# Guarded indoor camera drone, ready to fly

**Who and why**
- The buyer is a firm that rents filming kit for weddings, house tours and events.
- Crews fly it indoors, close to people and furniture. Units come back scuffed and go out again the next day.
- It is a small four-rotor camera drone with ducted propellers.

**Volume and cost**
- 3,000 a year.
- Airframe parts without electronics: under US$20 a set. Parts to mend one damaged duct: under US$2.

**Size and mass**
- Fits a case pocket of 200 × 170 × 75 mm, ready to fly.
- Under 250 g with guards and pack, the limit for the lightest aircraft class.

**Flight**
- 130 mm between opposite motors, with 2.5 inch (63.5 mm) propellers, as in the firm's spares.
- 1.6 N of thrust from each rotor.
- Hovers for 0.12 h (about 7 minutes) at 67 W.
- Bumps a wall at 1 m/s and flies on.

**Use**
- Camera tilt adjusts from level to 30° up on the finished aircraft.
- Coloured lights, visible from above, tell units apart.
- Set up over USB-C without opening anything.
- A damaged duct or propeller is put right on location in 10 minutes, without soldering.
- Dry use, 5 to 35 °C.

**Must take**
- Video unit: 44 × 38 × 14.5 mm, 37 g, 7 W, with two MMCX sockets.
- Camera: 27 × 21 × 21 mm, with two M2 threads 7 mm apart in each side.
- Two 5.8 GHz antennas, 3 mm thick and 26 mm long, on 45 mm of coax.
- Battery: three cells, 11.1 V, 750 mAh, 53 × 30 × 19 mm, 60 g, XT30 and JST XH plugs.
- Speed controller on the standard 20 × 20 mm M2 hole pattern.

## Design

## What the brief asks of the structure

- **Weight.** The video unit, camera, pack and four small motors weigh about 37 + 8 + 60 + 28 = 133 g. That leaves 117 g for everything else under the 250 g limit. My estimate for the whole aircraft is 210 g, or 2.06 N.
- **Thrust.** 4 × 1.6 = 6.4 N, about three times the weight.
- **Energy.** 11.1 V × 0.75 Ah = 8.3 Wh. At 67 W that lasts 0.124 h, but flying a LiPo pack flat damages it and can drop the aircraft on someone. The flight board's battery warning is set to 10.8 V in a hover, or 3.6 V a cell, where I estimate that 30% of the charge is left. That gives 0.1 × 0.124 h = 45 s to land with a fifth left, after 0.8 × 0.124 = 0.10 h. The setting is to be tested: if recharging then takes more than 0.8 × 750 = 600 mAh, the warning must come at a higher voltage. Will the buyer take 0.10 h, or a larger, heavier pack?
- **Bump.** I estimate a guard's stiffness at 5 N/mm. At 1 m/s the force is v√(mk) = √(0.21 × 5000) = 32 N, or about 16 g.

## Fitting a camera between four rings

A 63.5 mm propeller needs a ring about 70.6 mm across at its lip. The motor diagonal is fixed, so the open question is how to share it between width and length.

| Choice | Option | Result |
|---|---|---|
| Rotor layout | Square, 92 mm sides | Front rings 21 mm apart; the camera alone is 21 mm wide. Loses |
| | **Wide: 107 mm front, 101 mm rear, 78 mm fore and aft** | 36 mm between front rings, 7.5 mm between front and rear rings |
| Video unit | Behind the boards, same deck | Rear rings leave 30 mm; the unit is 37.8 mm wide. Loses |
| | **On a second deck over the boards** | Fits where the rings curve away |
| Battery | On top | Covers the lights. Loses |
| | **Strapped below** | Quick to change, and the aircraft stands on it |
| Guards | One moulding with the frame | One cracked ring scraps the frame and means rewiring four motors. Loses |
| | **Four separate, identical guards** | One mould, one spare |
| Plate stock | Carbon fibre and epoxy | Much stronger, but dearer, and it shields 5.8 GHz. Loses on the US$20 aim |
| | **Phenolic laminate** | Cheap and transparent to radio, but weak in a fall |

The lens stands far enough forward that the front rings begin about 79° off its axis.

## Arms and decks

The bottom plate is 3 mm thick with 6 mm arms. Flatwise, an arm's section modulus is 6 × 3²/6 = 9 mm³. Full thrust on a 33 mm lever gives 1.6 × 33/9 = 6 MPa. In the plate's plane the modulus is 18 mm³, so the bump gives 32 × 33/18 = 59 MPa. It lands on the ring's lip, 18 mm above the arm's middle, which adds up to 32 × 18/9 = 64 MPa flatwise. A slanting bump combines them to √(59² + 64²) = 87 MPa, against roughly 100 MPa for the laminate. On a guard's outer edge, 68 mm from the arm's root, 100 × 9/68 = 13 N breaks an arm. A fall on one guard will exceed that.

Three standoffs hold the 1.5 mm top plate 12 mm up. The tallest socket on the flight board reaches 11.4 mm. Countersunk heads keep the bottom face flat for the battery.

## Rings close round the blades

Each guard's hub is clamped under the motor pad by the motor's own screws. Six spokes in three pairs leave a 90° gap for the arm. The ring clears the blade tips by about 1.7 mm, which 1.7 × 5 = 8.5 N closes. Its mouth flares to 70.6 mm. Each guard needs a stiffer ring with a soft outer bumper, worked out and tested together so that a 1 m/s bump keeps the blades clear and loads the arm less. They will take grams and room in the case pocket, but must leave free the camera's view, the tilt key's way over the lip, and the video unit's rear corners, which lie only 0.6 mm from the present lips.

## Turning the rotors

| | Needed | Available |
|---|---|---|
| Hover torque | about 5 mN m | 2.1 mN m/A × 4 A = 8.4 mN m, lasting |
| Full-thrust torque | about 15 mN m, estimated | 2.1 × 7.25 A = 15.2 mN m, peak with the throttle capped and a full pack |
| Speed | 38,000 rpm loaded | 4500 × 11.1 = 50,000 rpm unloaded |

The propellers sit directly on bought 1106 outrunners. There is no reducer. Two ball bearings guide each shaft, and a clip passes the 1.6 N of thrust to the lower one.

## A camera that tilts and stays put

Two soft cheeks hold the camera. The upper screw on each side squeezes 2.6 mm of TPU, and that friction has to hold the angle, even after the TPU has crept. The camera's weight needs at most 0.09 N × 19 mm = 1.7 N mm. The lower screws run free in 35° arcs, whose ends are the stops. The pivot lies 18.2 mm above the deck, so a 1.5 mm hex key just passes over the 17 mm guard lip.

## Antennas under the case lid

Upright antennas would bring the height to 79 mm. I lean them 23° above level and splay them 34° outward from straight aft, which gives 64 mm. Half of each antenna stands outside its TPU horn.

The canopy's rim stays above the video unit, by 1.3 mm over most of its length, so the unit's grooved sides stay in moving air.

## Materials and processes

| Piece | Material | Process, and what it asks |
|---|---|---|
| Bottom and top plate | Phenolic laminate | Drilled and routed; rounded inner corners |
| Standoffs | Aluminium 6061-T6 | Turned from bar, tapped through, anodised |
| Guards | PC | Injection moulded; draft, no slides. 12,000 a year pay for the mould |
| Canopy | PC | Injection moulded; flared sides, slides for side holes |
| Cheeks, antenna mount, receiver mount, camera protector | TPU | Injection moulded; draft, and slides for the holes that can't strip off their cores |
| Grip pad | EPDM rubber | Die cut |
| Flight board, light board | FR4 | Etched and assembled in panels |

Motors, propellers, speed controller, plugs, strap and screws are bought.

## Wires

- Three phase wires run along each arm, under the ring.
- The battery leads pass under a tie through the bottom plate, so a pull on the plug doesn't reach the solder.
- The video unit has its own supply pair from the battery pads.
- The USB socket points down beside the pack.
- Uncapped, full throttle would draw 33 A for seconds through an XT30, whose peak rating is 30 A. That can overheat the plug, so the flight board caps the throttle at every motor's output to keep even short bursts within 30 A. The cap is set by measuring the current at the plug with a full pack, which drives the most through it. Less 1 A for the electronics, each motor gets 29/4 = 7.25 A, or 15.2 mN m, barely the full-thrust torque. As the pack drains from 12.6 to 11.1 V, the same throttle gives up to 1 − (11.1/12.6)² = 22% less torque, so the rotors then probably fall short of 1.6 N.

## Assembly and service

1. Standoffs, guards and motors go on the bottom plate.
2. The speed controller goes on and is soldered, its battery leads are tied down, then the flight board goes on.
3. The camera, already between its cheeks, slides over the front standoffs.
4. The top plate follows with the video unit and antennas, then the lights and canopy.
5. Propellers and pack go on last.

To change a guard, take off the propeller (two screws) and the motor (four). Free the wires' tape and pass the motor through the 90° opening on its wires. Nothing is unsoldered. A broken bottom plate, though, means a full strip-down.

## Check against the brief

| Target | Verdict |
|---|---|
| 200 × 170 × 75 mm | Met with the present guards: 178 × 149 × 64 mm. The new rings and bumpers may add 22 mm to the 178 and 21 mm to the 149 |
| Under 250 g | To be tested; 210 g estimated with the present guards |
| 130 mm, 2.5 inch propellers | Met: √(104² + 78²) = 130 mm, and 1.7 mm round the 63.5 mm propellers |
| 1.6 N per rotor | To be tested with the throttle capped, with a full pack and at 11.1 V, where it probably falls short, at down to 0.78 × 1.6 = 1.2 N. A more efficient motor, wound for 11.1 V, and a cap that follows the voltage must be worked out to give 1.6 N there within 30 A |
| 0.12 h at 67 W | Missed: 0.10 h with a fifth of the charge left; only a pack flown flat gives 0.12 h. The 67 W is to be tested with the new rings and bumpers, whose weight will raise it and shorten the flight |
| 1 m/s bump | Missed: from about 0.3 m/s the ring is estimated to touch the blades. The arm reaches 87 of about 100 MPa |
| Tilt to 30° | Met: 35°. Grip under shock, with new and with crept TPU, to be tested |
| Lights from above | To be tested through the smoked canopy |
| USB-C without opening | Met, for plugs up to 6.5 mm thick |
| Guard or propeller change | No soldering: met, screws and tape only. 10 minutes: to be tested |
| 5 to 35 °C, dry | To be tested; motors and boards are unsealed, and the video unit needs moving air |
| Video set, pack, 20 × 20 mm pattern | Met as drawn: the unit clears the rear lips by 0.6 mm, the camera's screws sit 7 mm apart, the horns grip 3 mm antennas, the coax has its 45 mm hairpin, the strap goes round the 30 × 19 mm pack, and the stack's holes are 20 mm apart both ways |
| 3,000 a year | Moulds and routed sheet suit it |
| Cost aims | Not costed. Phenolic plates and one guard for all corners serve them. The airframe set must be priced against US$20, and a guard with its tape against US$2 |

The main weakness is a fall on one corner, which can break an arm. That stays open: either arms of a larger section must be worked out, or the same outline routed from carbon fibre sheet, at its price and with its radio shadow.

The model below still lacks the new rings and bumpers and the stronger arms. They hold up release, and so do the thrust at 11.1 V, the costing, the trials of the throttle cap and the battery warning, and the buyer's answer on flight time and pack.

design.py (build123d, millimetres) builds the pieces and their assembly, and ends with product, the parts list, where each made piece names the folder of its shop programs. Its other words: bodies: what moves as one, the first standing still; joins: how the copies of a body hold; joints: a tree, each at 0 in the pose drawn; holds_by: the pair that keeps a setting, or hand, or load; flexible: thin and springy; stops: copies that meet at the end of a range; cables: drawn only; order: each copy with the way it comes from, and how far; show: about six seconds of the product at work; in_place: wound, tied or threaded where it sits; yearly: how many are made in a year; spec: the ratings, loads, sizes and flows of such a product; drives: what moves each axis; balances: it walks, flies, swims or balances. Part 1 of 2:

FILE: design.py
import functools
import math
from bisect import bisect
from itertools import accumulate

from build123d import *


# x points to the aircraft's left, y to its tail. Heights count from the top of the bottom plate, the deck.
SIDES = (1, -1)
UP, DOWN, AFT, FORE = (0, 0, 1), (0, 0, -1), (0, 1, 0), (0, -1, 0)
M2, M2_PITCH, M2_CLEAR, M2_HEAD, SUNK_HEAD, BUTTON_L = 2, 0.4, 2.2, 3.8, 4.5, 7
TAPPER, TAPPER_PILOT, TAPPER_CLEAR, MOUNT_SCREW_L, CANOPY_SCREW_L = 2.2, 1.6, 2.4, 6.5, 9.5

# Rotors: the left one's centre, and its arm's angle from x
FRONT_ROTOR, FRONT_SWEEP = (53.5, -39), -18
REAR_ROTOR, REAR_SWEEP = (50.5, 39), 16
MOTOR_CIRCLE, SHAFT_CLEAR = 9, 4.8  # standard motor face: four M2 on a 9 mm circle

# Bottom plate
PLATE_T, ARM_W, WAIST, ROUTED_R = 3, 6, 13.5, 1.1
PAD_TIP, PAD_OUTER, PAD_INNER, PAD_NECK, PAD_POINT_R = 10.6, (7.4, 48), (6.6, 123), 12, 0.6  # points: radius, angle
PAD_HOLLOW, FRONT_ROOTS, REAR_ROOTS = 0.8, (29, 32), (27, 33)  # roots: where an arm's two edges start to curve, from its rotor
PRONG_IN, PRONG_OUT, PRONG_Y, BAY_Y, BAY_CORNER, WAIST_Y = 10.5, 17, -40, -28.8, -33.2, (-13, 16)
HEEL, HEEL_HOLLOW, TAIL_HALF, TAIL_ROOT, TAIL_Y = (11, 35.6), 0.7, 3.5, 44, 49  # the tail's end
STACK, STACK_Y = 20, -1  # standard board stack: four M2 on 20 x 20
SPARE_HOLES = [(9.7, -25), (10.5, 31.5)]
LEAD_TIE = (6, 31)  # a hole each side for the tie round the battery leads
DECK_WINDOW = [(2.2, 1), (4.9, -2), (7.2, 0), (7.2, 12), (4.9, 14), (2.2, 12)]
TAIL_WINDOW = [(3, 22.8), (5, 25.3), (3, 27.8)]

# Standoffs
STANDOFF_D, STANDOFF_L, STANDOFF_CHAMFER = 3.5, 12, 0.2
FRONT_POST, TAIL_POST = (13.3, -35), (0, 40)
POSTS = [(s * FRONT_POST[0], FRONT_POST[1]) for s in SIDES] + [TAIL_POST]

# Top plate
TOP_T, TOP_HALF, EAR_R, TOP_TAIL_R = 1.5, 19, 2.5, 3.2
TOP_NECK_Y, TOP_SIDE_Y, TOP_TAPER = -23.5, (-16.5, 15), [(13, 23), (8.6, 33)]
SKIRT_SEAT = (16.7, -34.2)  # the canopy's skirt stands on the ear
TOP = STANDOFF_L + TOP_T
TIE_NOTCHES, NOTCH_W, NOTCH_DEEP = (-13, -4, 9), 3.6, 1.2
TOP_WINDOWS = [[(10, -5.5), (13.3, -9.8), (15.3, -8), (15.3, 2.8), (12.6, 5), (9, 2.8), (9, -3.5)],
               [(3, 16.3), (5, 13.8), (9, 13.6), (10.6, 15.2), (6.6, 18.6)],
               [(7.3, -23.5), (9.6, -23.5), (10.4, -16), (8.6, -14), (6.8, -15.5)]]
TOP_CENTRE_WINDOW = [(0, -8), (5.5, -4), (5.5, 6.5), (0, 10), (-5.5, 6.5), (-5.5, -4)]
LUG_X, LUG_PLAY = 8.8, 0.5  # these lugs back the camera up in a crash
TOP_SPARE_HOLE, TOP_STACK_Y = (5.5, 21.5), 1

# Guard
HUB_R, HUB_T, SPOKE_W, SPOKE_SPLAY, SPOKE_KNEE, KNEE_R, FORK_R, CROTCH_R = 7, 2, 2.4, 15, 24.4, 4, 2.5, 0.6
RING_R, RING_WALL, RING_FOOT, RING_CREASE, RING_TOP, MOUTH_R, LIP_T = 33.1, 1.5, 7, 14.3, 17, 35.3, 0.8
SPOKE_ROOT, SPOKE_DEEP, KNEE_OUT = (6.5, 8), 3.5, 2  # the spokes deepen downward from beside the screw heads
PAIRS, FORK_W, DRAFT = (0, 120, 240), 7.6, 1

# Camera cheeks: side outline as (y, z)
CHEEK_IN, CHEEK_T, CHEEK_CROWN, SLEEVE_R = 10.5, 3.3, 1.8, 2.8
CHEEK_NOSE = [(-40.2, -3), (-58, -3), (-63.4, 9.5), (-61.6, 22.4), (-56.6, 24.4)]
CHEEK_PEAK, CHEEK_BACK, TAB_TOP = (-42.4, 29), -37.6, 25
CHEEK_SWELL = [(-42.5, -2.8), (-57.8, -2.8), (-63.1, 9.5), (-61.4, 22.1), (-56.4, 23.9), (-42.5, 28.4)]
CHEEK_FLANK = [(-42.6, 0), (-55.5, 0), (-60, 10), (-58.6, 19), (-52, 21.4), (-42.6, 24)]
CHEEK_POCKET = [(-43, 0), (-56, 0), (-60.5, 10), (-59.2, 20), (-56, 21.8), (-43, 26),
                (-43, 22.5), (-47, 21.5), (-52.5, 14), (-51.5, 9), (-47, 7.5), (-43, 7.5)]  # a dish between the rim and the camera screws' pad
POCKET_DEEP, POCKET_R, POCKET_END_R = 1.2, 3, 1.2
CHEEK_CORNER, CHEEK_RIBS, RIB_DEEP = 5.5, 16, 0.25
PIVOT, STOP_R, TILT = (-45.2, 18.2), 7, 35  # a key reaches the pivot screws over the guards' lips
SCREW_SEAT, STOP_PLAY = 2.6, 0.15  # what the pivot screws squeeze; the lower screws run free in their arcs
PEG, PEG_AT, PEG_TIP, PEG_PLAY = 2.4, (-38.9, 22), 16, (0.4, 0.1)  # the canopy clips over this soft peg, free lengthwise and snug in height
PEG_RAMP = (1, 2)  # its lead-in, across and down

# Antenna mount
HORN_ROOT, HORN_YAW, HORN_RISE = (14.2, 28.7, 27.8), 34, 23
HORN_L, HORN_R, HORN_TIP_R, HORN_STRAIGHT, HORN_RIBS, HORN_RIB_DEEP = 13, 3.7, 2.9, 4, 16, 0.15
HORN_BORE, HORN_GRIP, HORN_GRIP_L, HORN_TROUGH = 3.1, 2.8, 3, 4  # only a short band at the bore's root grips the antenna
HORN_SLIT = 2.2  # the bore's core strips out through this slit under the horn, whose lips keep the antenna in
ANTENNA_D, WHIP_D, QUARTER_WAVE = 3, 1.6, 13  # a sleeve dipole for 5.8 GHz
YOKE_Y, YOKE_T, YOKE_FOOT, YOKE_SADDLE, YOKE_SCREW_X = 30.7, 4.4, 7.5, 22, 4.5  # the yoke under the horns
YOKE_FORK, MOUNT_PILOT_L = [(10.3, 25), (6, YOKE_SADDLE), (0, YOKE_SADDLE)], 5.7

# Receiver antenna mount, which also takes the canopy's tail screws
TAIL_SCREW, TAIL_SEAT, TAIL_PAD = (35.7, 20.9), 8.3, 10.6
TAIL_BAR_T, TAIL_BAR_TOP, BAR_SCREW_X = 4.4, 23, 3
BAR_FACET = (1.9, 2.5, 3)  # the bar's upper rear corners clear the canopy's dome: across, forward and down
AERIAL_AT, AERIAL_D = (6.2, 16), 2  # for the aerial tubes of a separate receiver

# Canopy: sections along the crown as (y, z, lean, half width, rise, fullness, depth)
CANOPY_WALL, CANOPY_FLARE = 1.2, 6
CANOPY_ROWS = [(-45, 31.5, 0, 15.4, 8, 2.9, 20), (-37, 34, 0, 15.6, 10, 2.6, 22), (-29, 35.5, 0, 15.3, 11, 2.4, 23),
               (-21, 36, 0, 14.1, 10, 2.3, 22), (-13, 35.9, 0, 12.8, 9, 2.2, 19), (-5, 35.6, 0, 11.9, 8, 2.1, 16),
               (3, 35.2, 0, 11.2, 7.5, 2.1, 14), (11, 34.6, 0, 10.6, 7, 2.1, 13), (19, 33.8, 3, 10.2, 7, 2.1, 13),
               (26.5, 32.7, 11, 10, 7, 2.1, 13), (33.5, 30.6, 26, 9.9, 7, 2.2, 13), (39.3, 26.8, 46, 9.9, 7, 2.2, 13),
               (43.2, 21.4, 68, 10, 7, 2.2, 13), (44.5, 15, 90, 10.3, 7, 2.2, 13)]
BROW, BROW_SLOPE, BROW_R, BROW_BLEND = (-37.5, 30.9), 15, 50, 4
CANOPY_RIM = [(-42.3, 32), (-41.6, 20), (-39.1, TOP), (-31.6, TOP), (-26.5, 22), (-19.5, 29.7),
              (11, 29.7), (20, 28.8), (27, 27.8), (32.7, 27.8), (33.3, 18.5), (46, 18.5)]
RIM_RADII = {1: 5, 2: 2, 3: 3, 4: 20, 5: 6, 9: 1.5}
ARCH_Y, ARCH_R, CANOPY_CLEAR = -36.3, 12.5, 40
SHUT_OFF = 4  # the lean of the arch's edge, below which the mould's halves shut on each other
SHOULDER_START, SHOULDER_R = (8, 5, 28.6), (2.2, 4.1)
# The hollow blend between spine and shoulder: y, then (x, z) in the spine, at the floor and in the shoulder
BLEND_ROWS = [(8, (8.5, 31.6), (9.3, 30.9), (10, 30.4)), (16, (7.3, 31.8), (8.8, 31.1), (10.4, 31.1)),
              (22, (7.1, 31.1), (8.8, 30.4), (10.6, 30.9)), (30.4, (7, 29.4), (9.1, 28.6), (11, 29.7))]

# Motor, an 1106 outrunner
BASE_T, TUBE_D, BEARING_D, BEARING_T, SHAFT_D = 2.2, 5, 4, 2, 1.5
STATOR_D, STATOR_L, STATOR_Z, SLOTS, POLES = 11, 6, 3.4, 9, 12
BELL_D, BELL_WALL, MAGNET_T, BELL_Z, CAP_Z, BELL_TOP = 14.2, 0.5, 0.9, 3, 10.4, 12.6
BEARING_Z, SHAFT_ENDS, SHAFT_PLAY = (0.4, 7.6), (-0.6, 16.9), 0.02
GROOVE_D, GROOVE_W, CLIP_T, CLIP_Z = 1.2, 0.35, 0.3, 0.02

# Propeller: blade sections as (radius, chord, angle, thickness)
PROP_HUB_D, PROP_HUB_T, PROP_SCREWS = 9.5, 5, 5  # standard hub: 1.5 bore, two M2 5 apart
BLADE = [(4, 4.5, 45, 1.4), (8, 5.8, 50, 1.1), (14, 7.4, 46, 0.9), (20, 8.5, 39, 0.8), (26, 8, 32, 0.7), (30, 5.4, 28, 0.55), (31.7, 2, 27, 0.4)]

# Camera and video unit
CAMERA_H, CAMERA_BACK, CAMERA_FRONT, LENS_D, LENS_L, CAMERA_PORT = 21.1, 8.5, -6.5, 14, 12.4, (4.8, 3.5)
CAMERA_SCREW_L, CAMERA_THREAD_L, COIL_Y, COIL_Z, COIL_RISE = 5, 3.5, -28.2, 21.7, 0.75
HOOD_L, HOOD_WALL, HOOD_LIP, HOOD_GRIP = 5, 1.4, 1, 0.35
UNIT_W, UNIT_L, UNIT_H, UNIT_Y, UNIT_R, TAPE_T = 37.8, 44, 14.4, 0.5, 3, 0.5
UNIT_Z = TOP + TAPE_T
UNIT_TOP = UNIT_Z + UNIT_H
TIE_W, TIE_T = 1.8, 0.8
MMCX_AT, MMCX_BODY, MMCX_L, MMCX_D, MMCX_GRIP = (15, 19.5), 3.4, 4, 2.4, 0.01
HAIRPIN_X, HAIRPIN_R, HAIRPIN_LANE = 3, 3.5, 0.75  # each antenna's 45 mm of coax lies in a hairpin behind the unit

# Boards
BOARD_T, SPACER_L, GROMMET_FLANGE, GROMMET_NECK = 1, 2.5, 1, 3
ESC_W, ESC_L, PHASE_PADS, BATTERY_PADS = 28, 34, (6.5, 9, 11.5), 2.5
ESC_Z = SPACER_L
FC_Z = ESC_Z + BOARD_T + SPACER_L + GROMMET_FLANGE
FC_W, FC_CORNER, USB_TAB, VIDEO_TAB = 29, 2, (24, 18), (15.4, 18)
USB_X, USB_H, USB_WALL = 20.5, 7.5, 0.3  # the socket points down from its tab, between the battery and the guards
USB_MOUTH, USB_DEEP, USB_TONGUE = (8.34, 2.56), 6.2, (6.69, 0.7, 4.45)  # standard USB-C receptacle
LIGHT_W, LIGHT_L, LIGHT_T, LIGHT_Y, LIGHT_TAPE, LAMPS, LAMP_PITCH, LIGHT_PADS, LIGHT_PAD_PITCH = 10, 37, 0.8, 0.5, 1.6, 9, 3.5, 16.5, 2
LIGHT_Z = UNIT_TOP + LIGHT_TAPE
MOTOR_PINS, ESC_PINS, VIDEO_PINS, LIGHT_PINS, SOCKET_H = (8, 1), (6, 1), (6, 1.25), (3, 1), {1: 2.9, 1.25: 3.4}  # standard sockets: JST SH at 1.0 pitch, PicoBlade at 1.25
SOCKET_DEEP, SOCKET_WALL, PLUG_OUT, PLUG_GRIP, SOCKET_MOUTH, VIDEO_MOUTH = 4.3, 0.6, 1.8, 0.06, 14, 17.5

# Supply
BATTERY_W, BATTERY_L, BATTERY_H, BATTERY_R, BATTERY_Y, GRIP_T, STRAP_W, STRAP_T = 30, 53, 19, 2, -0.5, 2, 15, 1
GRIP_W, GRIP_L, GRIP_R = 26, 46, 3
XT30_W, XT30_T, XT30_L, XT30_PINS, XT30_WALL, XT30_NOSE, XT30_GRIP = 10.2, 5.2, 10, 5, 0.7, 5, 5  # standard XT30 plug
CUP_D, CUP_L, SHRINK_L, SHRINK_T = 2.6, 3.2, 6.5, 0.4
XH_W, XH_L, XH_T, XH_PINS, XH_PITCH = 12.3, 7.75, 4.1, 4, 2.5  # standard JST XH plug
PLUGS_Y, PLUGS_Z = 13, -12  # the pack's two plugs lie beside it, behind the strap
PIGTAIL_X, PIGTAIL_TURN = 4.4, 44  # the aircraft's leads pass the tail post and turn down behind the plate
CAN_D, CAN_L, CAN_Y = 6.3, 7.7, 26
LIGHT_LANE, LIGHT_LOOP, LIGHT_FLAT = 27, (-11.5, 14.6), 0.85  # the light board's lead loops round the top plate's edge
FEED_LANE, FEED_Z = (-6.8, -5.6), 10.6  # the video unit's supply runs over the flight board
PHASE_D, SIGNAL_D, POWER_D, COAX_D, FEED_D, BALANCE_D = 1.3, 0.6, 2.3, 1.1, 1, 1.1
BEND = 3.1  # a lead's tightest radius, in diameters
DECK = STRAP_T + BATTERY_H + GRIP_T + PLATE_T  # it stands on its battery strap


def polar(radius, angle):
    return Vector(radius * math.cos(math.radians(angle)), radius * math.sin(math.radians(angle)))


def slope(angle):
    return math.tan(math.radians(angle))


def flipped(points):
    return [(-x, y) for x, y in reversed(points)]


def standing(at=0):
    """Sketch plane across x: its x is the aircraft's y, its y the height."""
    return Plane.YZ.offset(at)


ON_BASE = (Align.CENTER, Align.CENTER, Align.MIN)
ARMS = [Pos(*FRONT_ROTOR) * Rot(Z=FRONT_SWEEP), Pos(*REAR_ROTOR) * Rot(Z=REAR_SWEEP),
        Pos(-FRONT_ROTOR[0], FRONT_ROTOR[1]) * Rot(Z=180 - FRONT_SWEEP), Pos(-REAR_ROTOR[0], REAR_ROTOR[1]) * Rot(Z=180 - REAR_SWEEP)]
MOTOR_HOLES = [polar(MOTOR_CIRCLE / 2, 45 + 90 * k) for k in range(4)]
STACK_HOLES = [(s * STACK / 2, STACK_Y + t * STACK / 2) for s in SIDES for t in SIDES]
SUNK_HOLES = STACK_HOLES + POSTS
YOKE_SCREWS = [(s * YOKE_SCREW_X, YOKE_Y) for s in SIDES]
BOTTOM_HOLES = [tuple((arm * Pos(hole)).position)[:2] for arm in ARMS for hole in MOTOR_HOLES] + SUNK_HOLES + [(s * x, y) for x, y in [*SPARE_HOLES, LEAD_TIE] for s in SIDES]
BAR_SCREWS = [(s * BAR_SCREW_X, TAIL_SCREW[0]) for s in SIDES]
TOP_HOLES = [(x, y - STACK_Y + TOP_STACK_Y) for x, y in STACK_HOLES] + POSTS + [(s * TOP_SPARE_HOLE[0], TOP_SPARE_HOLE[1]) for s in SIDES]
XH_PLACES = [XH_PITCH * (pin - (XH_PINS - 1) / 2) for pin in range(XH_PINS)]
SPOKES = [pair + s * SPOKE_SPLAY for pair in PAIRS for s in SIDES]
HORN_WAY = (polar(1, 90 - HORN_YAW) + Vector(0, 0, slope(HORN_RISE))).normalized()
HORN = Plane(HORN_ROOT, x_dir=polar(1, -HORN_YAW), z_dir=HORN_WAY)
HORN_MIDDLE = Plane(HORN_ROOT, x_dir=HORN.x_dir, z_dir=HORN.x_dir.cross(HORN_WAY))
HORN_PLACES = [Plane((s * HORN_ROOT[0], *HORN_ROOT[1:]), z_dir=(s * HORN_WAY.X, HORN_WAY.Y, HORN_WAY.Z)).location for s in SIDES]


# ---------------------------------------------------------------- plates
def arm_outline(arm, front_root, rear_root):
    """Draws one arm with its five-pointed pad; the roots are distances from the rotor. Gives the two root points and the pad's points."""
    spot = lambda p: (arm * Pos(p)).position
    points = [polar(PAD_INNER[0], -PAD_INNER[1]), polar(PAD_OUTER[0], -PAD_OUTER[1]), polar(PAD_TIP, 0), polar(*PAD_OUTER), polar(*PAD_INNER)]
    ends = []
    for side, root, point in ((-1, front_root, points[0]), (1, rear_root, points[-1])):
        neck = spot(Vector(-PAD_NECK, side * ARM_W / 2))
        ends.append(spot(Vector(-root, side * ARM_W / 2)))
        Line(ends[-1], neck)
        TangentArc(neck, spot(point), tangent=neck - ends[-1])
    for a, b in zip(points, points[1:]):
        SagittaArc(spot(a), spot(b), PAD_HOLLOW)
    return *ends, [spot(p) for p in points]


def corners_near(sketch, places, within=0.01):
    return [v for v in sketch.vertices() if any((Vector(v) - Vector(p)).length < within for p in places)]


@functools.cache
def make_bottom_plate():
    with BuildPart() as plate:
        with BuildSketch() as outline:
            with BuildLine():
                nose_a, nose_b, front_points = arm_outline(ARMS[0], *FRONT_ROOTS)
                tail_a, tail_b, rear_points = arm_outline(ARMS[1], *REAR_ROOTS)
                bay, waist, tail = (PRONG_IN, BAY_CORNER), [(WAIST, y) for y in WAIST_Y], (TAIL_HALF, TAIL_ROOT)
                TangentArc((0, BAY_Y), bay, tangent=(1, 0))
                Polyline(bay, (PRONG_IN, PRONG_Y), (PRONG_OUT, PRONG_Y))
                TangentArc(nose_a, (PRONG_OUT, PRONG_Y), tangent=polar(-1, FRONT_SWEEP))
                TangentArc(nose_b, waist[0], tangent=polar(-1, FRONT_SWEEP))
                Line(*waist)
                TangentArc(tail_a, waist[1], tangent=polar(-1, REAR_SWEEP))
                TangentArc(tail_b, HEEL, tangent=polar(-1, REAR_SWEEP))
                SagittaArc(HEEL, tail, HEEL_HOLLOW)
                Line(tail, (TAIL_HALF, TAIL_Y - TAIL_HALF))
                TangentArc((TAIL_HALF, TAIL_Y - TAIL_HALF), (0, TAIL_Y), tangent=(0, 1))
                Line((0, TAIL_Y), (0, BAY_Y))
            make_face()
            fillet(corners_near(outline, front_points + rear_points + [(PRONG_IN, PRONG_Y), (PRONG_OUT, PRONG_Y)]), PAD_POINT_R)
            fillet(corners_near(outline, [bay, *waist, tail]), 2 * ROUTED_R)
            mirror(about=Plane.YZ)
        extrude(amount=PLATE_T, dir=UP)
        with BuildSketch() as windows:
            Polygon(*DECK_WINDOW, align=None)
            Polygon(*flipped(DECK_WINDOW), align=None)
            Polygon(*TAIL_WINDOW, *flipped(TAIL_WINDOW), align=None)
            fillet(windows.vertices(), ROUTED_R)
            with Locations(*BOTTOM_HOLES):
                Circle(M2_CLEAR / 2)
            with Locations(*ARMS):
                Circle(SHAFT_CLEAR / 2)
        extrude(amount=PLATE_T, dir=UP, mode=Mode.SUBTRACT)
        with Locations(*SUNK_HOLES):
            Cone(SUNK_HEAD / 2, 0, SUNK_HEAD / 2, align=ON_BASE, mode=Mode.SUBTRACT)  # the heads lie flush over the battery
    return plate.part


@functools.cache
def make_top_plate():
    post_x, post_y = FRONT_POST
    with BuildPart() as plate:
        with BuildSketch() as outline:
            with BuildLine():
                lug_y = PIVOT[0] + CAMERA_BACK + LUG_PLAY
                ear_in, ear_out = (post_x - math.sqrt(EAR_R ** 2 - (post_y - lug_y) ** 2), lug_y), SKIRT_SEAT
                tail = (TOP_TAIL_R, TAIL_POST[1])
                TangentArc((0, BAY_Y), (LUG_X, lug_y), tangent=(1, 0))
                Line((LUG_X, lug_y), ear_in)
                ThreePointArc(ear_in, (post_x, post_y - EAR_R), ear_out)
                flank = [ear_out, (post_x + EAR_R, TOP_NECK_Y), (TOP_HALF, TOP_SIDE_Y[0])]
                for y in TIE_NOTCHES:
                    flank += [(TOP_HALF, y - NOTCH_W / 2 - NOTCH_DEEP / 2), (TOP_HALF - NOTCH_DEEP, y - NOTCH_W / 2 + NOTCH_DEEP / 2),
                              (TOP_HALF - NOTCH_DEEP, y + NOTCH_W / 2 - NOTCH_DEEP / 2), (TOP_HALF, y + NOTCH_W / 2 + NOTCH_DEEP / 2)]
                flank += [(TOP_HALF, TOP_SIDE_Y[1]), *TOP_TAPER, tail]
                Polyline(*flank)
                TangentArc(tail, (0, TAIL_POST[1] + tail[0]), tangent=(0, 1))
                Line((0, TAIL_POST[1] + tail[0]), (0, BAY_Y))
            make_face()
            fillet(corners_near(outline, [p for p in flank[1:] if p[0] != TOP_HALF] + [ear_in, (TOP_HALF, TOP_SIDE_Y[1])]), ROUTED_R)
            mirror(about=Plane.YZ)
        extrude(amount=TOP_T, dir=UP)
        with BuildSketch() as windows:
            for window in TOP_WINDOWS:
                Polygon(*window, align=None)
                Polygon(*flipped(window), align=None)
            Polygon(*TOP_CENTRE_WINDOW, align=None)
            fillet(windows.vertices(), ROUTED_R)
            with Locations(*TOP_HOLES):
                Circle(M2_CLEAR / 2)
            with Locations(*YOKE_SCREWS, *BAR_SCREWS):
                Circle(TAPPER_CLEAR / 2)
        extrude(amount=TOP_T, dir=UP, mode=Mode.SUBTRACT)
    return plate.part


def make_standoff():
    with BuildPart() as standoff:
        Cylinder(STANDOFF_D / 2, STANDOFF_L, align=ON_BASE)
        chamfer(standoff.edges().filter_by(GeomType.CIRCLE), STANDOFF_CHAMFER)
        Cylinder(M2 / 2, STANDOFF_L, align=ON_BASE, mode=Mode.SUBTRACT)
    return standoff.part


# ---------------------------------------------------------------- guard
def guard_section(closed_by=None):
    """The guard's section as (r, z): its under side from the axis out to the lip, and back along its upper side or through other points."""
    lean = slope(DRAFT) * (RING_CREASE - RING_FOOT)
    upper = [(0, -PLATE_T), (SPOKE_KNEE, -PLATE_T), (RING_R, RING_FOOT), (RING_R + lean, RING_CREASE), (MOUTH_R - 0.7, RING_TOP), (MOUTH_R, RING_TOP)]
    hub = [(0, -PLATE_T - HUB_T), (SPOKE_ROOT[0], -PLATE_T - HUB_T)]
    under = [(SPOKE_ROOT[1], -PLATE_T - SPOKE_DEEP), (SPOKE_KNEE + KNEE_OUT, -PLATE_T - SPOKE_DEEP), (RING_R + RING_WALL, RING_FOOT - 1.4),
             (RING_R + RING_WALL + lean, RING_CREASE - 0.3), (MOUTH_R, RING_TOP - LIP_T)]
    with BuildSketch(Plane.XZ) as section:
        Polygon(*hub, *under, *(closed_by or reversed(upper)), align=None)
        for corner, radius in ((upper[1], KNEE_R), (under[1], KNEE_R + SPOKE_DEEP), (upper[2], KNEE_R), (under[3], RING_WALL)):
            if found := corners_near(section, [corner]):
                fillet(found, radius)
    return section.sketch


@functools.cache
def guard_windows():
    """The six openings between the spokes and the five holes of the hub."""
    low = -PLATE_T - SPOKE_DEEP
    with BuildPart() as windows:
        with BuildSketch(Plane.XY.offset(low)) as plan:
            Circle(RING_R - 0.2)
            Circle(HUB_R, mode=Mode.SUBTRACT)
            for angle in SPOKES:
                Rectangle(RING_R, SPOKE_W + 0.2, rotation=angle, align=(Align.MIN, Align.CENTER), mode=Mode.SUBTRACT)
            crotches = [v for v in plan.vertices() if any((Vector(v) - polar(HUB_R, pair)).length < SPOKE_W / 2 for pair in PAIRS)]
            fillet([v for v in plan.vertices() if v not in crotches], FORK_R)
            fillet(corners_near(plan, crotches), CROTCH_R)
        extrude(amount=RING_FOOT + 1 - low, taper=-DRAFT * 0.6)
        with Locations((0, 0, -PLATE_T - HUB_T)):
            Cylinder(SHAFT_CLEAR / 2, HUB_T, align=ON_BASE)
            with Locations(*MOTOR_HOLES):
                Cylinder(M2_CLEAR / 2, HUB_T, align=ON_BASE)
    return windows.part


def guard_reliefs():
    """Between the spokes' forks the ring ends in a flat foot."""
    with BuildPart() as reliefs:
        with BuildSketch(Plane.XY.offset(RING_FOOT)):
            Circle(MOUTH_R + 1)
            Circle(RING_R - 1, mode=Mode.SUBTRACT)
            for angle in SPOKES:
                Rectangle(2 * RING_R, FORK_W, rotation=angle, align=(Align.MIN, Align.CENTER), mode=Mode.SUBTRACT)
        extrude(amount=-RING_FOOT, taper=-3 * DRAFT)
    return reliefs.part


@functools.cache
def make_guard():
    section, openings = guard_section(), [guard_windows(), guard_reliefs()]
    with BuildPart() as guard:
        revolve(section, Axis.Z)
        add(openings, mode=Mode.SUBTRACT)
    return guard.part


# ---------------------------------------------------------------- camera cheeks
def stop_slot(width):
    """Sketches the arc that the camera's lower screw runs in."""
    with BuildLine(mode=Mode.PRIVATE) as arc:
        CenterArc(PIVOT, STOP_R, -90, -TILT)
    SlotArc(arc.line.edge(), width)


def cheek_bore():
    """The sleeve's bore, up to 0.2 under the standoff so that it grips."""
    with BuildPart() as bore:
        with Locations(FRONT_POST):
            Cone(STANDOFF_D / 2 - 0.12, STANDOFF_D / 2, STANDOFF_L, align=ON_BASE)
    return bore.part


def cheek_pocket():
    with BuildPart() as pocket:
        with BuildSketch(standing(CHEEK_IN)) as outline:
            Polygon(*reversed(CHEEK_POCKET), align=None)
            ends = [corner for corner in CHEEK_POCKET if corner[0] == CHEEK_POCKET[0][0]]
            fillet(corners_near(outline, [corner for corner in CHEEK_POCKET if corner not in ends]), POCKET_R)
            fillet(corners_near(outline, ends), POCKET_END_R)
        extrude(amount=POCKET_DEEP, taper=20)
    return pocket.part


@functools.cache
def make_left_cheek():
    start, peak = Vector(CHEEK_NOSE[-1]), Vector(CHEEK_PEAK)
    step = (peak - start) / CHEEK_RIBS
    inward = Vector(step.Y, -step.X).normalized() * RIB_DEEP
    ribs = [start + step * (k + part) + inward * deep for k in range(CHEEK_RIBS) for part, deep in ((0.4, 0), (0.7, 1), (1, 0))]
    back = [(CHEEK_PEAK[0], TAB_TOP), (CHEEK_BACK, TAB_TOP), (CHEEK_BACK, 0), (CHEEK_NOSE[0][0], 0)]
    bore, pocket, face = cheek_bore(), cheek_pocket(), CHEEK_IN + CHEEK_T
    with BuildPart() as sleeve:
        with BuildSketch():
            with Locations(FRONT_POST):
                Circle(SLEEVE_R)
            Polygon((CHEEK_IN, CHEEK_BACK - 2), (face, CHEEK_BACK - 2), (FRONT_POST[0], FRONT_POST[1] + SLEEVE_R), (CHEEK_IN, FRONT_POST[1] + SLEEVE_R + 0.1), align=None)
        extrude(amount=STANDOFF_L)
        with BuildSketch(standing(CHEEK_IN)):
            with Locations((FRONT_POST[1], STANDOFF_L / 2)):
                Rectangle(20, STANDOFF_L)
        extrude(amount=10, taper=DRAFT * 0.6, mode=Mode.INTERSECT)
    with BuildPart() as cheek:
        with BuildSketch(standing(CHEEK_IN)) as outline:
            Polygon(*reversed([*CHEEK_NOSE, *ribs, *back]), align=None)
            fillet(corners_near(outline, CHEEK_NOSE[1:4]), CHEEK_CORNER)
        extrude(amount=CHEEK_T, taper=DRAFT * 0.6)
        for at, points in ((face, CHEEK_SWELL), (face + CHEEK_CROWN, CHEEK_FLANK)):
            with BuildSketch(standing(at)) as level:
                Polygon(*reversed(points), align=None)
                fillet(corners_near(level, points[1:4]), CHEEK_CORNER)
        loft(ruled=True)
        add(sleeve.part)
        with BuildSketch(standing(face - 0.5)):
            with Locations(PEG_AT):
                Rectangle(PEG, PEG)
        extrude(amount=PEG_TIP - face + 0.5, taper=DRAFT)
        with BuildSketch(Plane.XZ.offset(-PEG_AT[0])):
            with Locations((PEG_TIP, PEG_AT[1] + PEG / 2)):
                Polygon((-PEG_RAMP[0], 0), (0, -PEG_RAMP[1]), (1, -PEG_RAMP[1]), (1, 0), align=None)
        extrude(amount=PEG, both=True, mode=Mode.SUBTRACT)
        add(bore, mode=Mode.SUBTRACT)
        add(pocket, mode=Mode.SUBTRACT)
        with BuildSketch(standing(CHEEK_IN)):
            with Locations(PIVOT):
                Circle(M2_CLEAR / 2)
            stop_slot(M2_CLEAR)
        extrude(amount=SCREW_SEAT, mode=Mode.SUBTRACT)
        with BuildSketch(standing(CHEEK_IN + SCREW_SEAT)):
            with Locations(PIVOT):
                Circle(M2_HEAD / 2 + 0.15)
        with BuildSketch(standing(CHEEK_IN + SCREW_SEAT - STOP_PLAY)):
            stop_slot(M2_HEAD + 0.3)
        extrude(amount=CHEEK_T + CHEEK_CROWN, taper=-DRAFT, mode=Mode.SUBTRACT)
    return cheek.part


def make_right_cheek():
    left = make_left_cheek()
    with BuildPart() as cheek:
        add(left)
        mirror(about=Plane.YZ, mode=Mode.REPLACE)
    return cheek.part


# ---------------------------------------------------------------- antenna mounts
def below_horns(reach=60):
    """All that lies under the yoke's saddle and under the horns' middle planes, on the left side."""
    with BuildPart() as below:
        with BuildSketch(Plane.XZ):
            Polygon((0, -reach), (reach, -reach), (reach, reach), (13, reach), *YOKE_FORK, align=None)
        extrude(amount=2 * reach, both=True)
        split(bisect_by=HORN_MIDDLE, keep=Keep.BOTTOM)
    return below.part


def horn_core():
    """The left horn's hollow: the gripping band, the free bore out to the tip, and the slit under both."""
    with BuildPart() as core:
        with BuildSketch(HORN_MIDDLE):
            Polygon((0, -HORN_TROUGH), (HORN_GRIP / 2, -HORN_TROUGH), (HORN_GRIP / 2, HORN_GRIP_L), (HORN_BORE / 2, HORN_GRIP_L + 0.5),
                    (HORN_BORE / 2, HORN_L), (0, HORN_L), align=None)
        revolve(axis=Axis(HORN_ROOT, HORN_WAY))
        with BuildSketch(HORN.offset(HORN_L)):
            Trapezoid(HORN_SLIT, 3 * HORN_R, 90 + DRAFT, align=(Align.CENTER, Align.MIN))
        extrude(amount=-HORN_L - 2 * HORN_TROUGH)
    return core.part


@functools.cache
def make_antenna_mount():
    radius = lambda s: HORN_R - (HORN_R - HORN_TIP_R) * max(s - HORN_STRAIGHT, 0) / (HORN_L - HORN_STRAIGHT)
    pitch = HORN_L / HORN_RIBS
    ribbed = [(radius(s) - deep, s) for k in range(HORN_RIBS) for s, deep in ((k * pitch, 0), ((k + 0.5) * pitch, HORN_RIB_DEEP))]
    below, core = below_horns(), horn_core()
    with BuildPart() as mount:
        with BuildSketch(Plane.XZ):
            Polygon((0, TOP), (YOKE_FOOT, TOP), (HORN_ROOT[0] + 0.3, HORN_ROOT[2] - 2.5), (HORN_ROOT[0] + 0.5, HORN_ROOT[2] + 2), (0, HORN_ROOT[2] + 2), align=None)
        extrude(amount=-2 * YOKE_Y)
        with BuildSketch(standing()):
            with Locations((YOKE_Y, TOP)):
                Trapezoid(YOKE_T, 20, 90 + DRAFT * 0.6, align=(Align.CENTER, Align.MIN))
        extrude(amount=20, mode=Mode.INTERSECT)
        add(below, mode=Mode.INTERSECT)
        with BuildSketch(HORN_MIDDLE):
            Polygon((0, 0), *ribbed, (HORN_TIP_R, HORN_L), (0, HORN_L), align=None)
        revolve(axis=Axis(HORN_ROOT, HORN_WAY))
        add(core, mode=Mode.SUBTRACT)
        with Locations((*YOKE_SCREWS[0], TOP)):
            Cone(TAPPER_PILOT / 2 + 0.03, TAPPER_PILOT / 2 - 0.03, MOUNT_PILOT_L, align=ON_BASE, mode=Mode.SUBTRACT)
        mirror(about=Plane.YZ)
    return mount.part


def tail_pilot(side):
    """Half of the hole through the bar that the canopy's two screws cut into."""
    with BuildPart() as pilot:
        with Locations(Plane((0, *TAIL_SCREW), z_dir=(side, 0, 0))):
            Cone(TAPPER_PILOT / 2 - 0.03, TAPPER_PILOT / 2 + 0.03, TAIL_SEAT, align=ON_BASE)
    return pilot.part


def bar_pilots():
    with BuildPart() as pilots:
        with Locations(*[(*at, TOP) for at in BAR_SCREWS]):
            Cone(TAPPER_PILOT / 2 + 0.03, TAPPER_PILOT / 2 - 0.03, MOUNT_PILOT_L, align=ON_BASE)
    return pilots.part


def aerial_bores():
    with BuildPart() as bores:
        with BuildSketch(Plane.XZ.offset(TAIL_BAR_T / 2 - TAIL_SCREW[0])):
            with Locations(*[(s * AERIAL_AT[0], AERIAL_AT[1]) for s in SIDES]):
                Circle(AERIAL_D / 2)
        extrude(amount=40, dir=(0, 1, 0))
    return bores.part


@functools.cache
def make_receiver_mount():
    holes = [*map(tail_pilot, SIDES), bar_pilots(), aerial_bores()]
    across, forward, down = BAR_FACET
    with BuildPart() as mount:
        with BuildSketch(Plane.XY.offset(TOP)):
            with Locations((0, TAIL_SCREW[0])):
                RectangleRounded(2 * TAIL_SEAT + 0.1, TAIL_BAR_T, 0.5)
        extrude(amount=TAIL_BAR_TOP - TOP, taper=DRAFT * 0.7)
        for s in SIDES:
            corner, inward = Vector(s * TAIL_SEAT, TAIL_SCREW[0] + TAIL_BAR_T / 2, TAIL_BAR_TOP), Vector(-s / across, -1 / forward, -1 / down)
            split(bisect_by=Plane(corner - Vector(0, 0, down), z_dir=inward), keep=Keep.TOP)
        add(holes, mode=Mode.SUBTRACT)
    return mount.part


# ---------------------------------------------------------------- canopy
def canopy_section(y, z, lean, half, rise, n, depth, wall):
    """An arch on two flaring walls, hung from the crown at (y, z) and leaning back; wall moves it inward."""
    flare, fine = slope(CANOPY_FLARE), []
    for k in range(201):
        height = math.sin(k * math.pi / 400) ** (2 / n)
        fine.append(Vector((half - flare * rise * height) * max(math.cos(k * math.pi / 400), 0) ** (2 / n), rise * (height - 1)))
    fine = [Vector(half + flare * (depth - rise), -depth), *fine]
    fine += [Vector(-p.X, p.Y) for p in fine[-2::-1]]
    run = [0, *accumulate((b - a).length for a, b in zip(fine, fine[1:]))]

    def at(s):
        i = min(max(bisect(run, s) - 1, 0), len(fine) - 2)
        return fine[i] + (fine[i + 1] - fine[i]) * ((s - run[i]) / (run[i + 1] - run[i]))

    points = []
    for s in (run[-1] * k / 20 for k in range(21)):
        along = (at(s + 0.2) - at(s - 0.2)).normalized()
        points.append(at(s) + Vector(-along.Y, along.X) * wall)
    plane = Plane((0, y, z), x_dir=(1, 0, 0), z_dir=(0, -math.cos(math.radians(lean)), math.sin(math.radians(lean))))
    return plane * Face(Wire([Edge.make_spline(points, parameters=list(range(21))), Edge.make_line(points[-1], points[0])]))


def above_rim(top, reach):
    """All that lies over the canopy's rim, seen from the side."""
    with BuildPart() as side:
        with BuildSketch(standing()) as outline:
            Polygon(*CANOPY_RIM, (CANOPY_RIM[-1][0], top), (CANOPY_RIM[0][0], top), align=None)
            for corner, radius in RIM_RADII.items():
                fillet(corners_near(outline, [CANOPY_RIM[corner]]), radius)
        extrude(amount=reach, both=True)
    return side.part


@functools.cache
def shoulder_blend():
    with BuildPart() as blend:
        for y, spine, floor, shoulder in BLEND_ROWS:
            with BuildSketch(Plane.XZ.offset(-y)):
                with BuildLine():
                    ThreePointArc(spine, floor, shoulder)
                    Polyline(shoulder, (shoulder[0], HORN_ROOT[2] - 1), (spine[0], HORN_ROOT[2] - 1), spine)
                make_face()
        loft()
    return blend.part


@functools.cache
def canopy_body(wall):
    """The canopy as a solid, or with a wall the room inside it: spine, sloping brow, a shoulder to each horn and the tail screws' pads."""
    sections = [canopy_section(*row, wall) for row in CANOPY_ROWS]
    side = above_rim(CANOPY_CLEAR, 30)
    way = Vector(HORN_ROOT) - Vector(SHOULDER_START)
    blend = shoulder_blend()
    brow = Plane((0, *BROW), x_dir=(1, 0, 0), z_dir=(0, 1, slope(BROW_SLOPE)))
    with BuildPart() as shoulders:
        with Locations(Plane(SHOULDER_START, z_dir=way)):
            Cone(SHOULDER_R[0] - wall, SHOULDER_R[1] - wall + 0.25, way.length + 3, align=ON_BASE)
        if not wall:
            add(blend)
        split(bisect_by=HORN.offset(-0.2), keep=Keep.BOTTOM)
        mirror(about=Plane.YZ)
    with BuildPart() as body:
        loft(sections)
        with BuildSketch(brow):
            with Locations((0, BROW_R)):
                Circle(BROW_R - wall)
        extrude(amount=120, both=True, mode=Mode.INTERSECT)
        add(side, mode=Mode.INTERSECT)
        crown = body.faces().filter_by(GeomType.CYLINDER).sort_by(SortBy.AREA)[-1]
        fillet([e for e in crown.edges() if e.center().Y > BROW[0]], BROW_BLEND - wall)
        add(shoulders.part)
        for s in SIDES:
            with BuildSketch(standing(s * (TAIL_SEAT if wall else TAIL_SEAT - 1))):
                with Locations((TAIL_SCREW[0], TAIL_SCREW[1] - (0 if wall else 5))):
                    SlotCenterToCenter(20 if wall else 10, 4.4 + 0.6 * bool(wall), rotation=90)
            extrude(amount=s * (5 if wall else TAIL_PAD - TAIL_SEAT + 1), mode=Mode.SUBTRACT if wall else Mode.ADD)
        add(side, mode=Mode.INTERSECT)
        with Locations((0, ARCH_Y - ARCH_R, BROW[1])):
            Cone(ARCH_R - 30 * slope(SHUT_OFF), ARCH_R + 30 * slope(SHUT_OFF), 60, rotation=(0, 0, -90), mode=Mode.SUBTRACT)
    return body.part


def canopy_pins(side):
    """What leaves the square window for the cheek's peg and the hole for the tail screw."""
    with BuildPart() as pins:
        with BuildSketch(standing(side * CHEEK_IN)):
            with Locations(PEG_AT):
                Rectangle(PEG + PEG_PLAY[0], PEG + PEG_PLAY[1])
        with BuildSketch(standing(side * (TAIL_SEAT - 1))):
            with Locations(TAIL_SCREW):
                Circle(TAPPER_CLEAR / 2)
        extrude(amount=40, dir=(side, 0, 0))
    return pins.part


@functools.cache
def make_canopy():
    outside, room, pins = canopy_body(0), canopy_body(CANOPY_WALL), [canopy_pins(s) for s in SIDES]
    with BuildPart() as canopy:
        add(outside)
        add(room, mode=Mode.SUBTRACT)
        add(pins, mode=Mode.SUBTRACT)
    return canopy.part


def make_lens_hood():
    """The camera protector. It stands on its lip, along z."""
    bore = (LENS_D - HOOD_GRIP) / 2
    with BuildPart() as hood:
        with BuildSketch(Plane.XZ):
            Polygon((bore - HOOD_LIP - 0.3, 0), (bore + HOOD_WALL - 0.6, 0), (bore + HOOD_WALL - 0.1, 0.6), (bore + HOOD_WALL, HOOD_L), (bore + 0.4, HOOD_L),
                    (bore + 0.03, HOOD_L - 0.5), (bore - 0.03, HOOD_LIP), (bore - HOOD_LIP, HOOD_LIP), align=None)
        revolve(axis=Axis.Z)
    return hood.part


def make_grip_pad():
    with BuildPart() as pad:
        with BuildSketch():
            RectangleRounded(GRIP_W, GRIP_L, GRIP_R)
        extrude(amount=GRIP_T)
    return pad.part


# ---------------------------------------------------------------- the maker's boards
def flight_outline():
    with BuildSketch() as outline:
        Rectangle(FC_W, FC_W)
        Rectangle(*USB_TAB, align=(Align.MIN, Align.CENTER))
        Rectangle(*VIDEO_TAB, align=(Align.CENTER, Align.MAX))
        corners = [(s * FC_W / 2, t * FC_W / 2) for s in SIDES for t in SIDES]
        fillet([v for v in outline.vertices() if v not in corners_near(outline, corners)], FC_CORNER / 2)
        fillet(corners_near(outline, corners), FC_CORNER)
    return outline.sketch


def make_flight_board():
    outline = flight_outline()
    with BuildPart() as board:
        extrude(outline, BOARD_T)
        with GridLocations(STACK, STACK, 2, 2):
            Hole(GROMMET_NECK / 2)
    return board.part


def light_outline():
    with BuildSketch() as outline:
        RectangleRounded(LIGHT_W, LIGHT_L, 1.5)
    return outline.sketch


def make_light_board():
    outline = light_outline()
    with BuildPart() as board:
        extrude(outline, LIGHT_T)
    return board.part


# ---------------------------------------------------------------- bought: rotors
def make_motor_base():
    with BuildPart() as base:
        Cylinder(MOTOR_CIRCLE / 2, BASE_T, align=ON_BASE)
        with Locations(*MOTOR_HOLES):
            Cylinder(1.9, BASE_T, align=ON_BASE)
        Box(6.4, 4.2, BASE_T, align=(Align.MAX, Align.CENTER, Align.MIN))  # the phase wires leave here
        Cylinder(TUBE_D / 2, BEARING_Z[1] + BEARING_T, align=ON_BASE)
        with Locations(*MOTOR_HOLES):
            Cylinder(M2 / 2, BASE_T, align=ON_BASE, mode=Mode.SUBTRACT)
        Cylinder(1.5, CAP_Z, align=ON_BASE, mode=Mode.SUBTRACT)
        Cylinder(BEARING_D / 2, BEARING_Z[0] + BEARING_T, align=ON_BASE, mode=Mode.SUBTRACT)
        with Locations((0, 0, BEARING_Z[1])):
            Cylinder(BEARING_D / 2, BEARING_T, align=ON_BASE, mode=Mode.SUBTRACT)
    return base.part


def make_motor_stator():
    """Nine teeth, each in its coil."""
    with BuildPart() as stator:
        with BuildSketch(Plane.XY.offset(STATOR_Z)):
            Circle(STATOR_D / 2)
            Circle(STATOR_D / 2 - 0.5, mode=Mode.SUBTRACT)
            with PolarLocations(STATOR_D / 2, SLOTS, start_angle=180 / SLOTS):
                Rectangle(2, 0.8, mode=Mode.SUBTRACT)
            Circle(TUBE_D / 2 + 0.6)
            with PolarLocations(4.1, SLOTS):
                Rectangle(2.2, 1)
            Circle(TUBE_D / 2, mode=Mode.SUBTRACT)
        extrude(amount=STATOR_L)
        with Locations((0, 0, STATOR_Z + STATOR_L / 2)):
            with PolarLocations(4, SLOTS):
                Box(1.5, 2.1, STATOR_L + 1.4)
    return stator.part


def make_motor_bearing():
    """681X: 1.5 x 4 x 2, shielded."""
    with BuildPart() as bearing:
        Cylinder(BEARING_D / 2, BEARING_T, align=ON_BASE)
        Hole(SHAFT_D / 2)
    return bearing.part


def make_motor_bell():
    """Cap with cooling windows, steel ring with twelve magnets, and the shaft."""
    inner, shaft, collar = BELL_D / 2 - BELL_WALL, (SHAFT_D - SHAFT_PLAY) / 2, BEARING_Z[1] + BEARING_T
    foot, tip = SHAFT_ENDS
    with BuildPart() as bell:
        with BuildSketch(Plane.XZ):
            Polygon((0, foot), (shaft, foot), (shaft, 0), (GROOVE_D / 2, 0), (GROOVE_D / 2, GROOVE_W), (shaft, GROOVE_W),
                    (shaft, collar), (1.1, collar), (1.1, CAP_Z), (inner, CAP_Z), (inner, BELL_Z),
                    (BELL_D / 2, BELL_Z), (BELL_D / 2, CAP_Z + 0.6), (4, BELL_TOP - 0.6), (4, BELL_TOP), (SHAFT_D / 2, BELL_TOP),
                    (SHAFT_D / 2, tip - 0.3), (0.5, tip), (0, tip), align=None)
        revolve(axis=Axis.Z)
        with BuildSketch(Plane.XY.offset(STATOR_Z)):
            Circle(inner + 0.1)
            Circle(inner - MAGNET_T, mode=Mode.SUBTRACT)
            with PolarLocations(inner - 0.5, POLES):
                Rectangle(1.4, 0.6, mode=Mode.SUBTRACT)
        extrude(amount=STATOR_L)
        with BuildSketch(Plane.XY.offset(CAP_Z)):
            with PolarLocations(5.25, 6):
                SlotOverall(3.8, 1.9, rotation=90)
            with GridLocations(PROP_SCREWS, 0, 2, 1):
                Circle(M2 / 2)
        extrude(amount=BELL_TOP - CAP_Z, mode=Mode.SUBTRACT)
    return bell.part


def make_motor_clip():
    with BuildPart() as clip:
        Cylinder(1.5, CLIP_T, align=ON_BASE)
        Hole(GROOVE_D / 2)
        Box(2, 0.9, 1, align=(Align.MIN, Align.CENTER, Align.CENTER), mode=Mode.SUBTRACT)
    return clip.part


def propeller(hand):
    """Three blades of 4 inch pitch. hand: 1 turns anticlockwise from above, -1 clockwise."""
    with BuildPart() as blade:
        for radius, chord, angle, thick in BLADE:
            with BuildSketch(standing(radius)):
                with Locations(Pos(0, PROP_HUB_T / 2) * Rot(Z=hand * angle)):
                    with BuildLine(mode=Mode.PRIVATE) as foil:
                        ends = (-chord / 2, 0), (chord / 2, 0)
                        ThreePointArc(ends[0], (0, thick + chord * 0.02), ends[1])
                        ThreePointArc(ends[1], (0, chord * 0.02), ends[0])
                    add(Face(foil.wire()))
        loft()
    with BuildPart() as prop:
        Cylinder(PROP_HUB_D / 2, PROP_HUB_T, align=ON_BASE)
        with PolarLocations(0, 3, start_angle=30):
            add(blade.part)
        Hole(SHAFT_D / 2)
        with GridLocations(PROP_SCREWS, 0, 2, 1):
            Hole(2.1 / 2)
    return prop.part


def make_propeller_cw():
    return propeller(-1)


def make_propeller_ccw():
    return propeller(1)


# ---------------------------------------------------------------- bought: video set
LENS_Z = -STOP_R / 2
LENS_TIP = CAMERA_FRONT - LENS_L


def make_camera():
    """About its pivot; two M2 threads in each side."""
    with BuildPart() as camera:
        with Locations((0, (CAMERA_BACK + CAMERA_FRONT) / 2, LENS_Z)):
            Box(2 * CHEEK_IN, CAMERA_BACK - CAMERA_FRONT, CAMERA_H)
        fillet(camera.edges().filter_by(Axis.Y), 2.5)
        with BuildSketch(Plane.XY.offset(LENS_Z)):
            Polygon((0, LENS_TIP + 0.8), (LENS_D / 2 - 1.5, LENS_TIP + 0.8), (LENS_D / 2 - 1.5, LENS_TIP), (LENS_D / 2 - 0.3, LENS_TIP), (LENS_D / 2, LENS_TIP + 0.3),
                    (LENS_D / 2, LENS_TIP + 6), (6, LENS_TIP + 7), (6, CAMERA_FRONT - 3), (8.5, CAMERA_FRONT - 2), (9, CAMERA_FRONT), (0, CAMERA_FRONT), align=None)
        revolve(axis=Axis((0, 0, LENS_Z), (0, 1, 0)))
        for s in SIDES:
            with BuildSketch(standing(s * CHEEK_IN)):
                with Locations((0, 0), (0, -STOP_R)):
                    Circle(M2 / 2)
            extrude(amount=-s * CAMERA_THREAD_L, mode=Mode.SUBTRACT)
    return camera.part


def make_lens():
    with BuildPart() as lens:
        with BuildSketch(Plane.XZ):
            with BuildLine():
                Polyline((0, 1.4), (0, 0), (LENS_D / 2 - 1.5, 0), (LENS_D / 2 - 1.5, 0.4))
                TangentArc((0, 1.4), (LENS_D / 2 - 1.5, 0.4), tangent=(1, 0))
            make_face()
        revolve(axis=Axis.Z)
    return lens.part


VIDEO_PORT = (-3, UNIT_Z + 3)  # the harness socket in the unit's front, as (x, z)


def plug_size(pins, pitch):
    return (pins - 1) * pitch + 3 - 2 * SOCKET_WALL, SOCKET_H[pitch] - 1


def mouth_of(pitch):
    return Pos(0, 0, SOCKET_H[pitch] / 2)


def make_video_unit():
    """The standard 44 x 38 x 14.5 unit: harness socket and camera lead in front, two MMCX sockets behind."""
    with BuildPart() as unit:
        Box(UNIT_W, UNIT_L, UNIT_H, align=ON_BASE)
        fillet(unit.edges().filter_by(Axis.X).group_by(Axis.Z)[-1], UNIT_R)
        chamfer(unit.faces().filter_by(Axis.X).edges(), 0.6)
        for s in SIDES:
            with Locations(*[(s * UNIT_W / 2, 0, z) for z in (3.5, 6, 8.5, 11)]):
                Box(1.2, UNIT_L - 10, 1.1, mode=Mode.SUBTRACT)  # cooling grooves
        with BuildSketch(Plane.XZ.offset(UNIT_L / 2)):
            with Locations((VIDEO_PORT[0], VIDEO_PORT[1] - UNIT_Z)):
                Rectangle(*plug_size(*VIDEO_PINS))
        extrude(amount=PLUG_OUT - SOCKET_DEEP, mode=Mode.SUBTRACT)
        with BuildSketch(Plane.XZ.offset(-UNIT_L / 2)):
            with Locations(*[(s * MMCX_AT[0], MMCX_AT[1] - UNIT_Z) for s in SIDES]):
                Circle(MMCX_D / 2)
        extrude(amount=2, mode=Mode.SUBTRACT)
    return unit.part

def make_antenna_plug():
    """Angled MMCX plug: its pin points to -y, its cable leaves along z."""
    with BuildPart() as plug:
        Box(MMCX_BODY, MMCX_BODY, MMCX_BODY, align=(Align.CENTER, Align.MIN, Align.CENTER))
        Cylinder((MMCX_D + MMCX_GRIP) / 2, 2, rotation=(90, 0, 0), align=ON_BASE)
        with Locations((0, MMCX_BODY / 2, 0)):
            Cylinder(1, MMCX_L, align=ON_BASE)
    return plug.part


def make_antenna():
    """A quarter wave of sleeve, which lies in the horn, and a quarter wave of whip."""
    with BuildPart() as antenna:
        Cylinder(ANTENNA_D / 2, QUARTER_WAVE, align=ON_BASE)
        Cylinder(WHIP_D / 2, 2 * QUARTER_WAVE, align=ON_BASE)
        fillet(antenna.edges().filter_by(GeomType.CIRCLE).filter_by(lambda e: e.radius > WHIP_D / 2 or e.center().Z > QUARTER_WAVE + 1), 0.5)
    return antenna.part


# ---------------------------------------------------------------- bought: electrics
def socket(pins, pitch):
    """Side-entry socket on z = 0, its mouth at y = 0 toward -y."""
    width, height = plug_size(pins, pitch)
    with BuildPart() as part:
        Box(width + 2 * SOCKET_WALL, SOCKET_DEEP, SOCKET_H[pitch], align=(Align.CENTER, Align.MIN, Align.MIN))
        with Locations(mouth_of(pitch)):
            Box(width, SOCKET_DEEP - PLUG_OUT, height, align=(Align.CENTER, Align.MIN, Align.CENTER), mode=Mode.SUBTRACT)
    return part.part


def plug(pins, pitch):
    """Its plug, about the middle of the socket's mouth; key and contacts are left out."""
    width, height = plug_size(pins, pitch)
    with BuildPart() as part:
        Box(width + PLUG_GRIP, SOCKET_DEEP - PLUG_OUT, height, align=(Align.CENTER, Align.MIN, Align.CENTER))
        chamfer(part.faces().sort_by(Axis.Y)[-1].edges(), 0.3)
        with Locations((0, 0, 0.2)):
            Box(width + 2 * SOCKET_WALL, PLUG_OUT, height + 0.4, align=(Align.CENTER, Align.MAX, Align.CENTER))
    return part.part


def make_motor_socket():
    return socket(*MOTOR_PINS)


def make_motor_plug():
    return plug(*MOTOR_PINS)


def make_controller_plug():
    return plug(*ESC_PINS)


def make_video_socket():
    return socket(*VIDEO_PINS)


def make_video_plug():
    return plug(*VIDEO_PINS)


def make_light_socket():
    return socket(*LIGHT_PINS)


def make_light_plug():
    return plug(*LIGHT_PINS)


def make_usb_socket():
    """Upright on z = 0, its mouth toward +z; the legs are left out."""
    with BuildPart() as part:
        with BuildSketch():
            SlotOverall(*(size + 2 * USB_WALL for size in USB_MOUTH))
        extrude(amount=USB_H)
        with BuildSketch(Plane.XY.offset(USB_H)):
            SlotOverall(*USB_MOUTH)
        extrude(amount=-USB_DEEP, mode=Mode.SUBTRACT)
        with Locations((0, 0, USB_H - USB_DEEP)):
            Box(*USB_TONGUE, align=ON_BASE)
    return part.part


ESC_MOUTH = Pos(-SOCKET_MOUTH, 0, BOARD_T) * Rot(Z=-90) * Pos((ESC_PINS[0] - MOTOR_PINS[0]) / 2, 0)


def make_speed_controller():
    """Four channels: 24 transistors below, a processor and a gate driver each on top, wire pads at both ends."""
    mouth = socket(*ESC_PINS)
    with BuildPart() as esc:
        with BuildSketch():
            RectangleRounded(ESC_W, ESC_L, 2)
        extrude(amount=BOARD_T)
        with GridLocations(STACK, STACK, 2, 2):
            Hole(M2_CLEAR / 2)
        with Locations(*[(s * x, t * y) for s in SIDES for t in SIDES for x, y in ((2, 3), (6, 3), (10, 3), (1.9, 8.5), (5.5, 8.5), (5.5, 13))]):
            Box(3, 3, 1, align=(Align.CENTER, Align.CENTER, Align.MAX))
        with Locations(*[(s * 3.5, t * y, BOARD_T) for s in SIDES for t in SIDES for y in (3, 9)]):
            Box(3.6, 3.6, 0.9, align=ON_BASE)
        with Locations(*[(s * x, t * (ESC_L / 2 - 1.6), BOARD_T) for s in SIDES for t in SIDES for x in PHASE_PADS]):
            Box(1.7, 2.4, PHASE_D, align=ON_BASE)
        with Locations(*[(s * BATTERY_PADS, ESC_L / 2 - 2, BOARD_T) for s in SIDES]):
            Box(3.2, 3.2, POWER_D, align=ON_BASE)
        add(ESC_MOUTH * mouth)
    return esc.part


def make_spacer():
    with BuildPart() as spacer:
        with BuildSketch():
            RegularPolygon(2, 6, major_radius=False)
            Circle(M2 / 2, mode=Mode.SUBTRACT)
        extrude(amount=SPACER_L)
    return spacer.part


def make_grommet():
    with BuildPart() as grommet:
        Cylinder(2.25, BOARD_T + 2 * GROMMET_FLANGE, align=ON_BASE)
        with Locations((0, 0, GROMMET_FLANGE)):
            Cylinder(3, BOARD_T, align=ON_BASE, mode=Mode.SUBTRACT)
            Cylinder(GROMMET_NECK / 2, BOARD_T, align=ON_BASE)
        Hole(M2 / 2 + 0.05)
    return grommet.part


def xt30_outline(less=0):
    """Square on the plus side and round on the minus side, so that it goes in one way only."""
    with BuildSketch() as outline:
        Rectangle(XT30_W - less, XT30_T - less)
        ends = outline.vertices().group_by(Axis.X)
        fillet(ends[0], (XT30_T - less) / 2 - 0.2)
        fillet(corners_near(outline, ends[-1]), 1.2 - less / 2)
    return outline.sketch


def make_aircraft_plug():
    body, mouth = xt30_outline(), xt30_outline(2 * XT30_WALL)
    with BuildPart() as part:
        extrude(body, XT30_L)
        extrude(mouth, XT30_NOSE, mode=Mode.SUBTRACT)
        with Locations(*[(s * XT30_PINS / 2, 0, XT30_L) for s in SIDES]):
            Cylinder(CUP_D / 2, CUP_L, align=ON_BASE)
    return part.part


def make_battery_plug():
    body, nose = xt30_outline(), xt30_outline(2 * XT30_WALL - PLUG_GRIP)
    with BuildPart() as part:
        extrude(body, -XT30_GRIP)
        extrude(nose, XT30_NOSE)
        chamfer(part.faces().sort_by(Axis.Z)[-1].edges(), 0.3)
        with Locations(*[(s * XT30_PINS / 2, 0, -XT30_GRIP - CUP_L) for s in SIDES]):
            Cylinder(CUP_D / 2, CUP_L, align=ON_BASE)
    return part.part


def make_plug_sleeve():
    """Shrunk over a solder cup and the start of its lead."""
    inside = [(CUP_D / 2, 0), (CUP_D / 2, CUP_L), (POWER_D / 2, CUP_L + 0.5), (POWER_D / 2, SHRINK_L)]
    with BuildPart() as sleeve:
        with BuildSketch(Plane.XZ):
            Polygon(*[(r + SHRINK_T, z) for r, z in inside], *reversed(inside), align=None)
        revolve(axis=Axis.Z)
    return sleeve.part


def make_balance_plug():
    """Its leads enter at z = 0; two ribs key it in the charger."""
    with BuildPart() as part:
        Box(XH_W, XH_T, XH_L, align=ON_BASE)
        with Locations(*[(x, 0, XH_L) for x in XH_PLACES]):
            Box(1, 1, 3, align=(Align.CENTER, Align.CENTER, Align.MAX), mode=Mode.SUBTRACT)
        with Locations(*[(x, XH_T / 2, 0) for x in (XH_PLACES[0], XH_PLACES[-1])]):
            Box(0.8, 0.7, XH_L - 1, align=(Align.CENTER, Align.MIN, Align.MIN))
    return part.part
